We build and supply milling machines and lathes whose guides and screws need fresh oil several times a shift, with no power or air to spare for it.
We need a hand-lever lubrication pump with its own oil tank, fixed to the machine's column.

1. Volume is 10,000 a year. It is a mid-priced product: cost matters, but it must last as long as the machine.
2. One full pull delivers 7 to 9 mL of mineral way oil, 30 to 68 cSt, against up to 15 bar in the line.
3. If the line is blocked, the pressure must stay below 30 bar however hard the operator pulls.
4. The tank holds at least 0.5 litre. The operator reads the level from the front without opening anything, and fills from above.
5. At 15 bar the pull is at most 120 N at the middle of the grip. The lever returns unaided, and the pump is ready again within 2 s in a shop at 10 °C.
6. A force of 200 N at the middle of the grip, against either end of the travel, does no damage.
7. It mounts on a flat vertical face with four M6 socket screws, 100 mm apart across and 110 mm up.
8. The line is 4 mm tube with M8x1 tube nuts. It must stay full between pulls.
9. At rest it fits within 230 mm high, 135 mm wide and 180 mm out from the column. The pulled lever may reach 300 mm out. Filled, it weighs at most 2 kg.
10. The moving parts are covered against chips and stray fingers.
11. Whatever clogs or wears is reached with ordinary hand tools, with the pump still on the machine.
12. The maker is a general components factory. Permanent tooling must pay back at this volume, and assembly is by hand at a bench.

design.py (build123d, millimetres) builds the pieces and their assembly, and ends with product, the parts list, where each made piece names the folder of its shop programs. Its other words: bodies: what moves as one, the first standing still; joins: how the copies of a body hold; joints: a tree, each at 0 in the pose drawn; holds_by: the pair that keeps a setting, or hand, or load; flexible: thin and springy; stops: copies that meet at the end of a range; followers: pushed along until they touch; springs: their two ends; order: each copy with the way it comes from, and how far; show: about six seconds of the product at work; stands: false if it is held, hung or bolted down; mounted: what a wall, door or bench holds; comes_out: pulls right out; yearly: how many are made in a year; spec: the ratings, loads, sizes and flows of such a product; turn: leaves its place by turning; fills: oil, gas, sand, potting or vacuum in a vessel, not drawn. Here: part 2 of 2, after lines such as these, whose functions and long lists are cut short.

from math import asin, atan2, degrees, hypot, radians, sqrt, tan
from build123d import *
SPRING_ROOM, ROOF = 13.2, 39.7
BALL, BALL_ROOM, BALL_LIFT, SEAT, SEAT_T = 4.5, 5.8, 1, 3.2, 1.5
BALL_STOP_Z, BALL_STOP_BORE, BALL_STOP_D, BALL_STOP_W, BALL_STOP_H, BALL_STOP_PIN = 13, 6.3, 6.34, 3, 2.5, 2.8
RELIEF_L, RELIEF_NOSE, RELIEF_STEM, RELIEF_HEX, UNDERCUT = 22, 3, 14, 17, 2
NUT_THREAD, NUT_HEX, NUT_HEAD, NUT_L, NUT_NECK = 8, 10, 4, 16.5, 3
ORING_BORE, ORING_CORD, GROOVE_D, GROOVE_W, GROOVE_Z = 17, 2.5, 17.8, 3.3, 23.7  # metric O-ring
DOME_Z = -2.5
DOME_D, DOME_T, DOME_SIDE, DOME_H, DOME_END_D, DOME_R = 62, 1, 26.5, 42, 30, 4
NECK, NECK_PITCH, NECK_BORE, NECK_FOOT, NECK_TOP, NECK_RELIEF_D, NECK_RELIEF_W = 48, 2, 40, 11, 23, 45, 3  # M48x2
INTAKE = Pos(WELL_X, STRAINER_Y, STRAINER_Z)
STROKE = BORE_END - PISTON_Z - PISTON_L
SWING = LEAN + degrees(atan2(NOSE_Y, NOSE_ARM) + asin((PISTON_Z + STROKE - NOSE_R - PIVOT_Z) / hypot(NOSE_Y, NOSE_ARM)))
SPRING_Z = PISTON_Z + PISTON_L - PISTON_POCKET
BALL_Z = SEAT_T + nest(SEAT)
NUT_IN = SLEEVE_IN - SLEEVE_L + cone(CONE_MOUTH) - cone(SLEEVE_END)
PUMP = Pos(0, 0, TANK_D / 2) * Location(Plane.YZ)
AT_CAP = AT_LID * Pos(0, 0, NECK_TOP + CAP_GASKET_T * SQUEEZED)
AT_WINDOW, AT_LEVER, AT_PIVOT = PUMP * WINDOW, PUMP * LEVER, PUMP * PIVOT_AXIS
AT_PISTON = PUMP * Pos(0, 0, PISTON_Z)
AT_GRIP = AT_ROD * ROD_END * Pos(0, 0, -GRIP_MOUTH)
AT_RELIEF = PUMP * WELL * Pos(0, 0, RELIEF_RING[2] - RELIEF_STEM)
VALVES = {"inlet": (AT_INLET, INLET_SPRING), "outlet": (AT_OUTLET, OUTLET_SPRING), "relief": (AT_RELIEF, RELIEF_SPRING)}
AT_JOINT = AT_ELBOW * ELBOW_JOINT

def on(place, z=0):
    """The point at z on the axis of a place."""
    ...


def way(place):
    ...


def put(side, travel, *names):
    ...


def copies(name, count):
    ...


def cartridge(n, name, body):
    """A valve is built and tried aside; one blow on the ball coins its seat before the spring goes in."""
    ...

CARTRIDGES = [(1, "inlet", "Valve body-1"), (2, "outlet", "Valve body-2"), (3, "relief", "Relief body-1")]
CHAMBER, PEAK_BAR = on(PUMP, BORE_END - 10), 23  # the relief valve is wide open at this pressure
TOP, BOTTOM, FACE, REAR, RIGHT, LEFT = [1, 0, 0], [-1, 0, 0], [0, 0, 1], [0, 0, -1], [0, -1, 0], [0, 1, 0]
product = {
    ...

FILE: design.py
    "bodies": {
        "tank": ["Tank-1"],
        "lever": ["Lever block-1", "Lever rod-1", "Grip-1", *copies("Spring pin", 2)],
        "piston": ["Piston-1", "O-ring-1", "Guide ring-1", "Return spring-1"],
        **{f"{name} ball": [f"Valve ball-{n}"] for n, name, _ in CARTRIDGES},
        "cap": ["Filler cap-1", "Cap gasket-1"],
    },
    "joins": [
        ["Label-1", "Tank-1", "glue"],
        *[[f"Ball stop-{n}", body, "press"] for n, _, body in CARTRIDGES],
        *[[pin, piece, "press"] for pin in copies("Spring pin", 2) for piece in ("Lever block-1", "Lever rod-1")],
    ],
    "joints": [
        {"name": "lever", "type": "hinge", "on": "tank", "moves": "lever", "at": on(AT_PIVOT), "axis": RIGHT, "range": [0, SWING]},
        {"name": "piston", "type": "slide", "on": "tank", "moves": "piston", "at": on(AT_PISTON, GROOVE_Z), "axis": TOP, "range": [0, STROKE]},
        *[{"name": f"{name} valve", "type": "slide", "on": "tank", "moves": f"{name} ball", "at": on(place, BALL_Z), "axis": way(place),
           "range": [0, BALL_LIFT], "holds_by": "load"} for name, (place, _) in VALVES.items()],
        {"name": "cap", "type": "screw", "on": "tank", "moves": "cap", "at": on(AT_CAP), "axis": TOP, "pitch": NECK_PITCH,
         "range": [0, 1440], "comes_out": True},
    ],
    "followers": [{"joint": "piston", "between": ["Piston-1", "Lever block-1"], "toward": -1}],
    "stops": [
        {"joint": "lever", "at": 0, "between": ["Lever block-1", "Tank-1"]},
        {"joint": "piston", "at": STROKE, "between": ["Piston-1", "Tank-1"]},
        *[{"joint": f"{name} valve", "at": lift, "between": [f"Valve ball-{n}", stop]}
          for n, name, body in CARTRIDGES for lift, stop in ((0, body), (BALL_LIFT, f"Ball stop-{n}"))],
    ],
    "springs": [
        {"copy": "Return spring-1", "from": ["tank", on(PUMP, ROOF)], "to": ["piston", on(PUMP, SPRING_Z)]},
        *[{"copy": f"{name.title()} spring-1", "from": ["tank", on(place, BALL_STOP_Z)],
           "to": [f"{name} ball", on(place, BALL_STOP_Z - spring["fitted_length"])]} for name, (place, spring) in VALVES.items()],
    ],
    "order": [  # threaded pieces are screwed in along their straight moves
        {"put": ["Tank-1"]},
        put(REAR, 20, "Drain plug-1"),
        *[cartridge(*valve) for valve in CARTRIDGES],
        put(TOP, 130, "Valve sealing ring-1", "Sealing ring-1"),
        put(TOP, 130, "@inlet"),
        put(TOP, 100, "@relief"),
        put(TOP, 130, "Strainer-1"),
        put(RIGHT, 40, "Valve sealing ring-2"),
        put(RIGHT, 40, "@outlet"),
        put(RIGHT, 30, "Elbow-1"),
        put(TOP, 20, "Sleeve-1"),
        put(TOP, 20, "Tube nut-1"),
        put(BOTTOM, 80, "Return spring-1"),
        {"group": "plunger", "steps": [{"put": ["Piston-1"]}, put(BOTTOM, 30, "Guide ring-1"), put(TOP, 25, "O-ring-1")]},
        put(BOTTOM, 60, "@plunger"),
        put(BOTTOM, 40, "Lever block-1"),  # nose and pivot are greased
        put(RIGHT, 50, "Pivot pin-1"),
        put(BOTTOM, 20, *copies("E-clip", 2)),
        # The dome's slot is hooked over the lever block, and the dome swung onto its collar
        {"put": ["Dome-1"], "turn": {"at": on(PUMP * Pos(0, DOME_D / 2 - DOME_T, DOME_Z)), "axis": LEFT, "angle": 42},
         "path": [[32 * c for c in way(AT_LEVER)], [-60, 0, 30]]},
        put(LEFT, 20, "Dome screw-1"),
        put(FACE, 20, "Label-1"),
        {"group": "sight glass", "steps": [{"put": ["Window pane-1"]}, put(REAR, 10, "Window O-ring-1")]},
        put(FACE, 20, "@sight glass"),
        put(FACE, 20, "Window frame-1"),
        put(FACE, 20, *copies("Window screw", 6)),
        put(TOP, 20, "Lid gasket-1"),
        put(TOP, 20, "Lid-1"),
        put(TOP, 30, *copies("Lid screw", 4)),
        {"group": "filler", "steps": [{"put": ["Filler cap-1"]}, put(BOTTOM, 20, "Cap gasket-1")]},
        put(TOP, 20, "@filler"),
        put(way(AT_LEVER), 30, "Lever rod-1"),
        put(RIGHT, 30, *copies("Spring pin", 2)),
        put(way(AT_GRIP), 30, "Grip-1"),
    ],
    "show": [
        {"move": {"lever": 3, "outlet valve": BALL_LIFT}, "seconds": 0.3},
        {"move": {"lever": SWING}, "seconds": 2.6},
        {"move": {"outlet valve": 0}, "seconds": 0.3},
        {"move": {"lever": SWING - 3, "inlet valve": BALL_LIFT}, "seconds": 0.3},
        {"move": {"lever": 0}, "seconds": 2},
        {"move": {"inlet valve": 0}, "seconds": 0.3},
    ],
    "stands": False,
    "mounted": ["Tank-1"],
    "fills": [{"in": "Tank-1", "of": "mineral oil", "litres": 0.5}],
    "spec": {
        "size": [207, 120, 160],
        "grams": 1680,  # filled
        "mates": [["Tank-1", "holes 100 x 110"], ["Tank-1", "M10x1"], ["Elbow-1", "M8x1"]],
        "work": [{"drive": "lever", "by": "arm", "out": "piston", "travel": 21, "newtons": 570}],  # 8 mL at 15 bar
        "loads": [{"joint": "lever", "newtons": 200},  # a full pull against the stops
                  {"in": "Tank-1", "bar": PEAK_BAR, "at": CHAMBER},
                  *[{"in": copy, "bar": PEAK_BAR} for copy in ("Elbow-1", "Relief body-1", *copies("Valve body", 2))]],
        "flows": [
            {"of": "mineral oil", "bar": PEAK_BAR, "in": CHAMBER, "out": on(AT_JOINT, NUT_L - NUT_IN - 1),
             "open": {"outlet valve": BALL_LIFT}, "shut": {"outlet valve": 0}},
            {"of": "mineral oil", "bar": PEAK_BAR, "in": CHAMBER, "out": on(AT_RELIEF, RELIEF_L - 1),
             "open": {"relief valve": BALL_LIFT}, "shut": {"relief valve": 0}},
            # The inlet valve opens to suction, and holds the cylinder's full pressure
            {"of": "mineral oil", "bar": 1, "in": on(PUMP * INTAKE), "out": CHAMBER, "open": {"inlet valve": BALL_LIFT}},
            {"of": "mineral oil", "bar": PEAK_BAR, "in": CHAMBER, "out": on(PUMP * INTAKE),
             "open": {"inlet valve": BALL_LIFT}, "shut": {"inlet valve": 0}},
        ],
    },
}
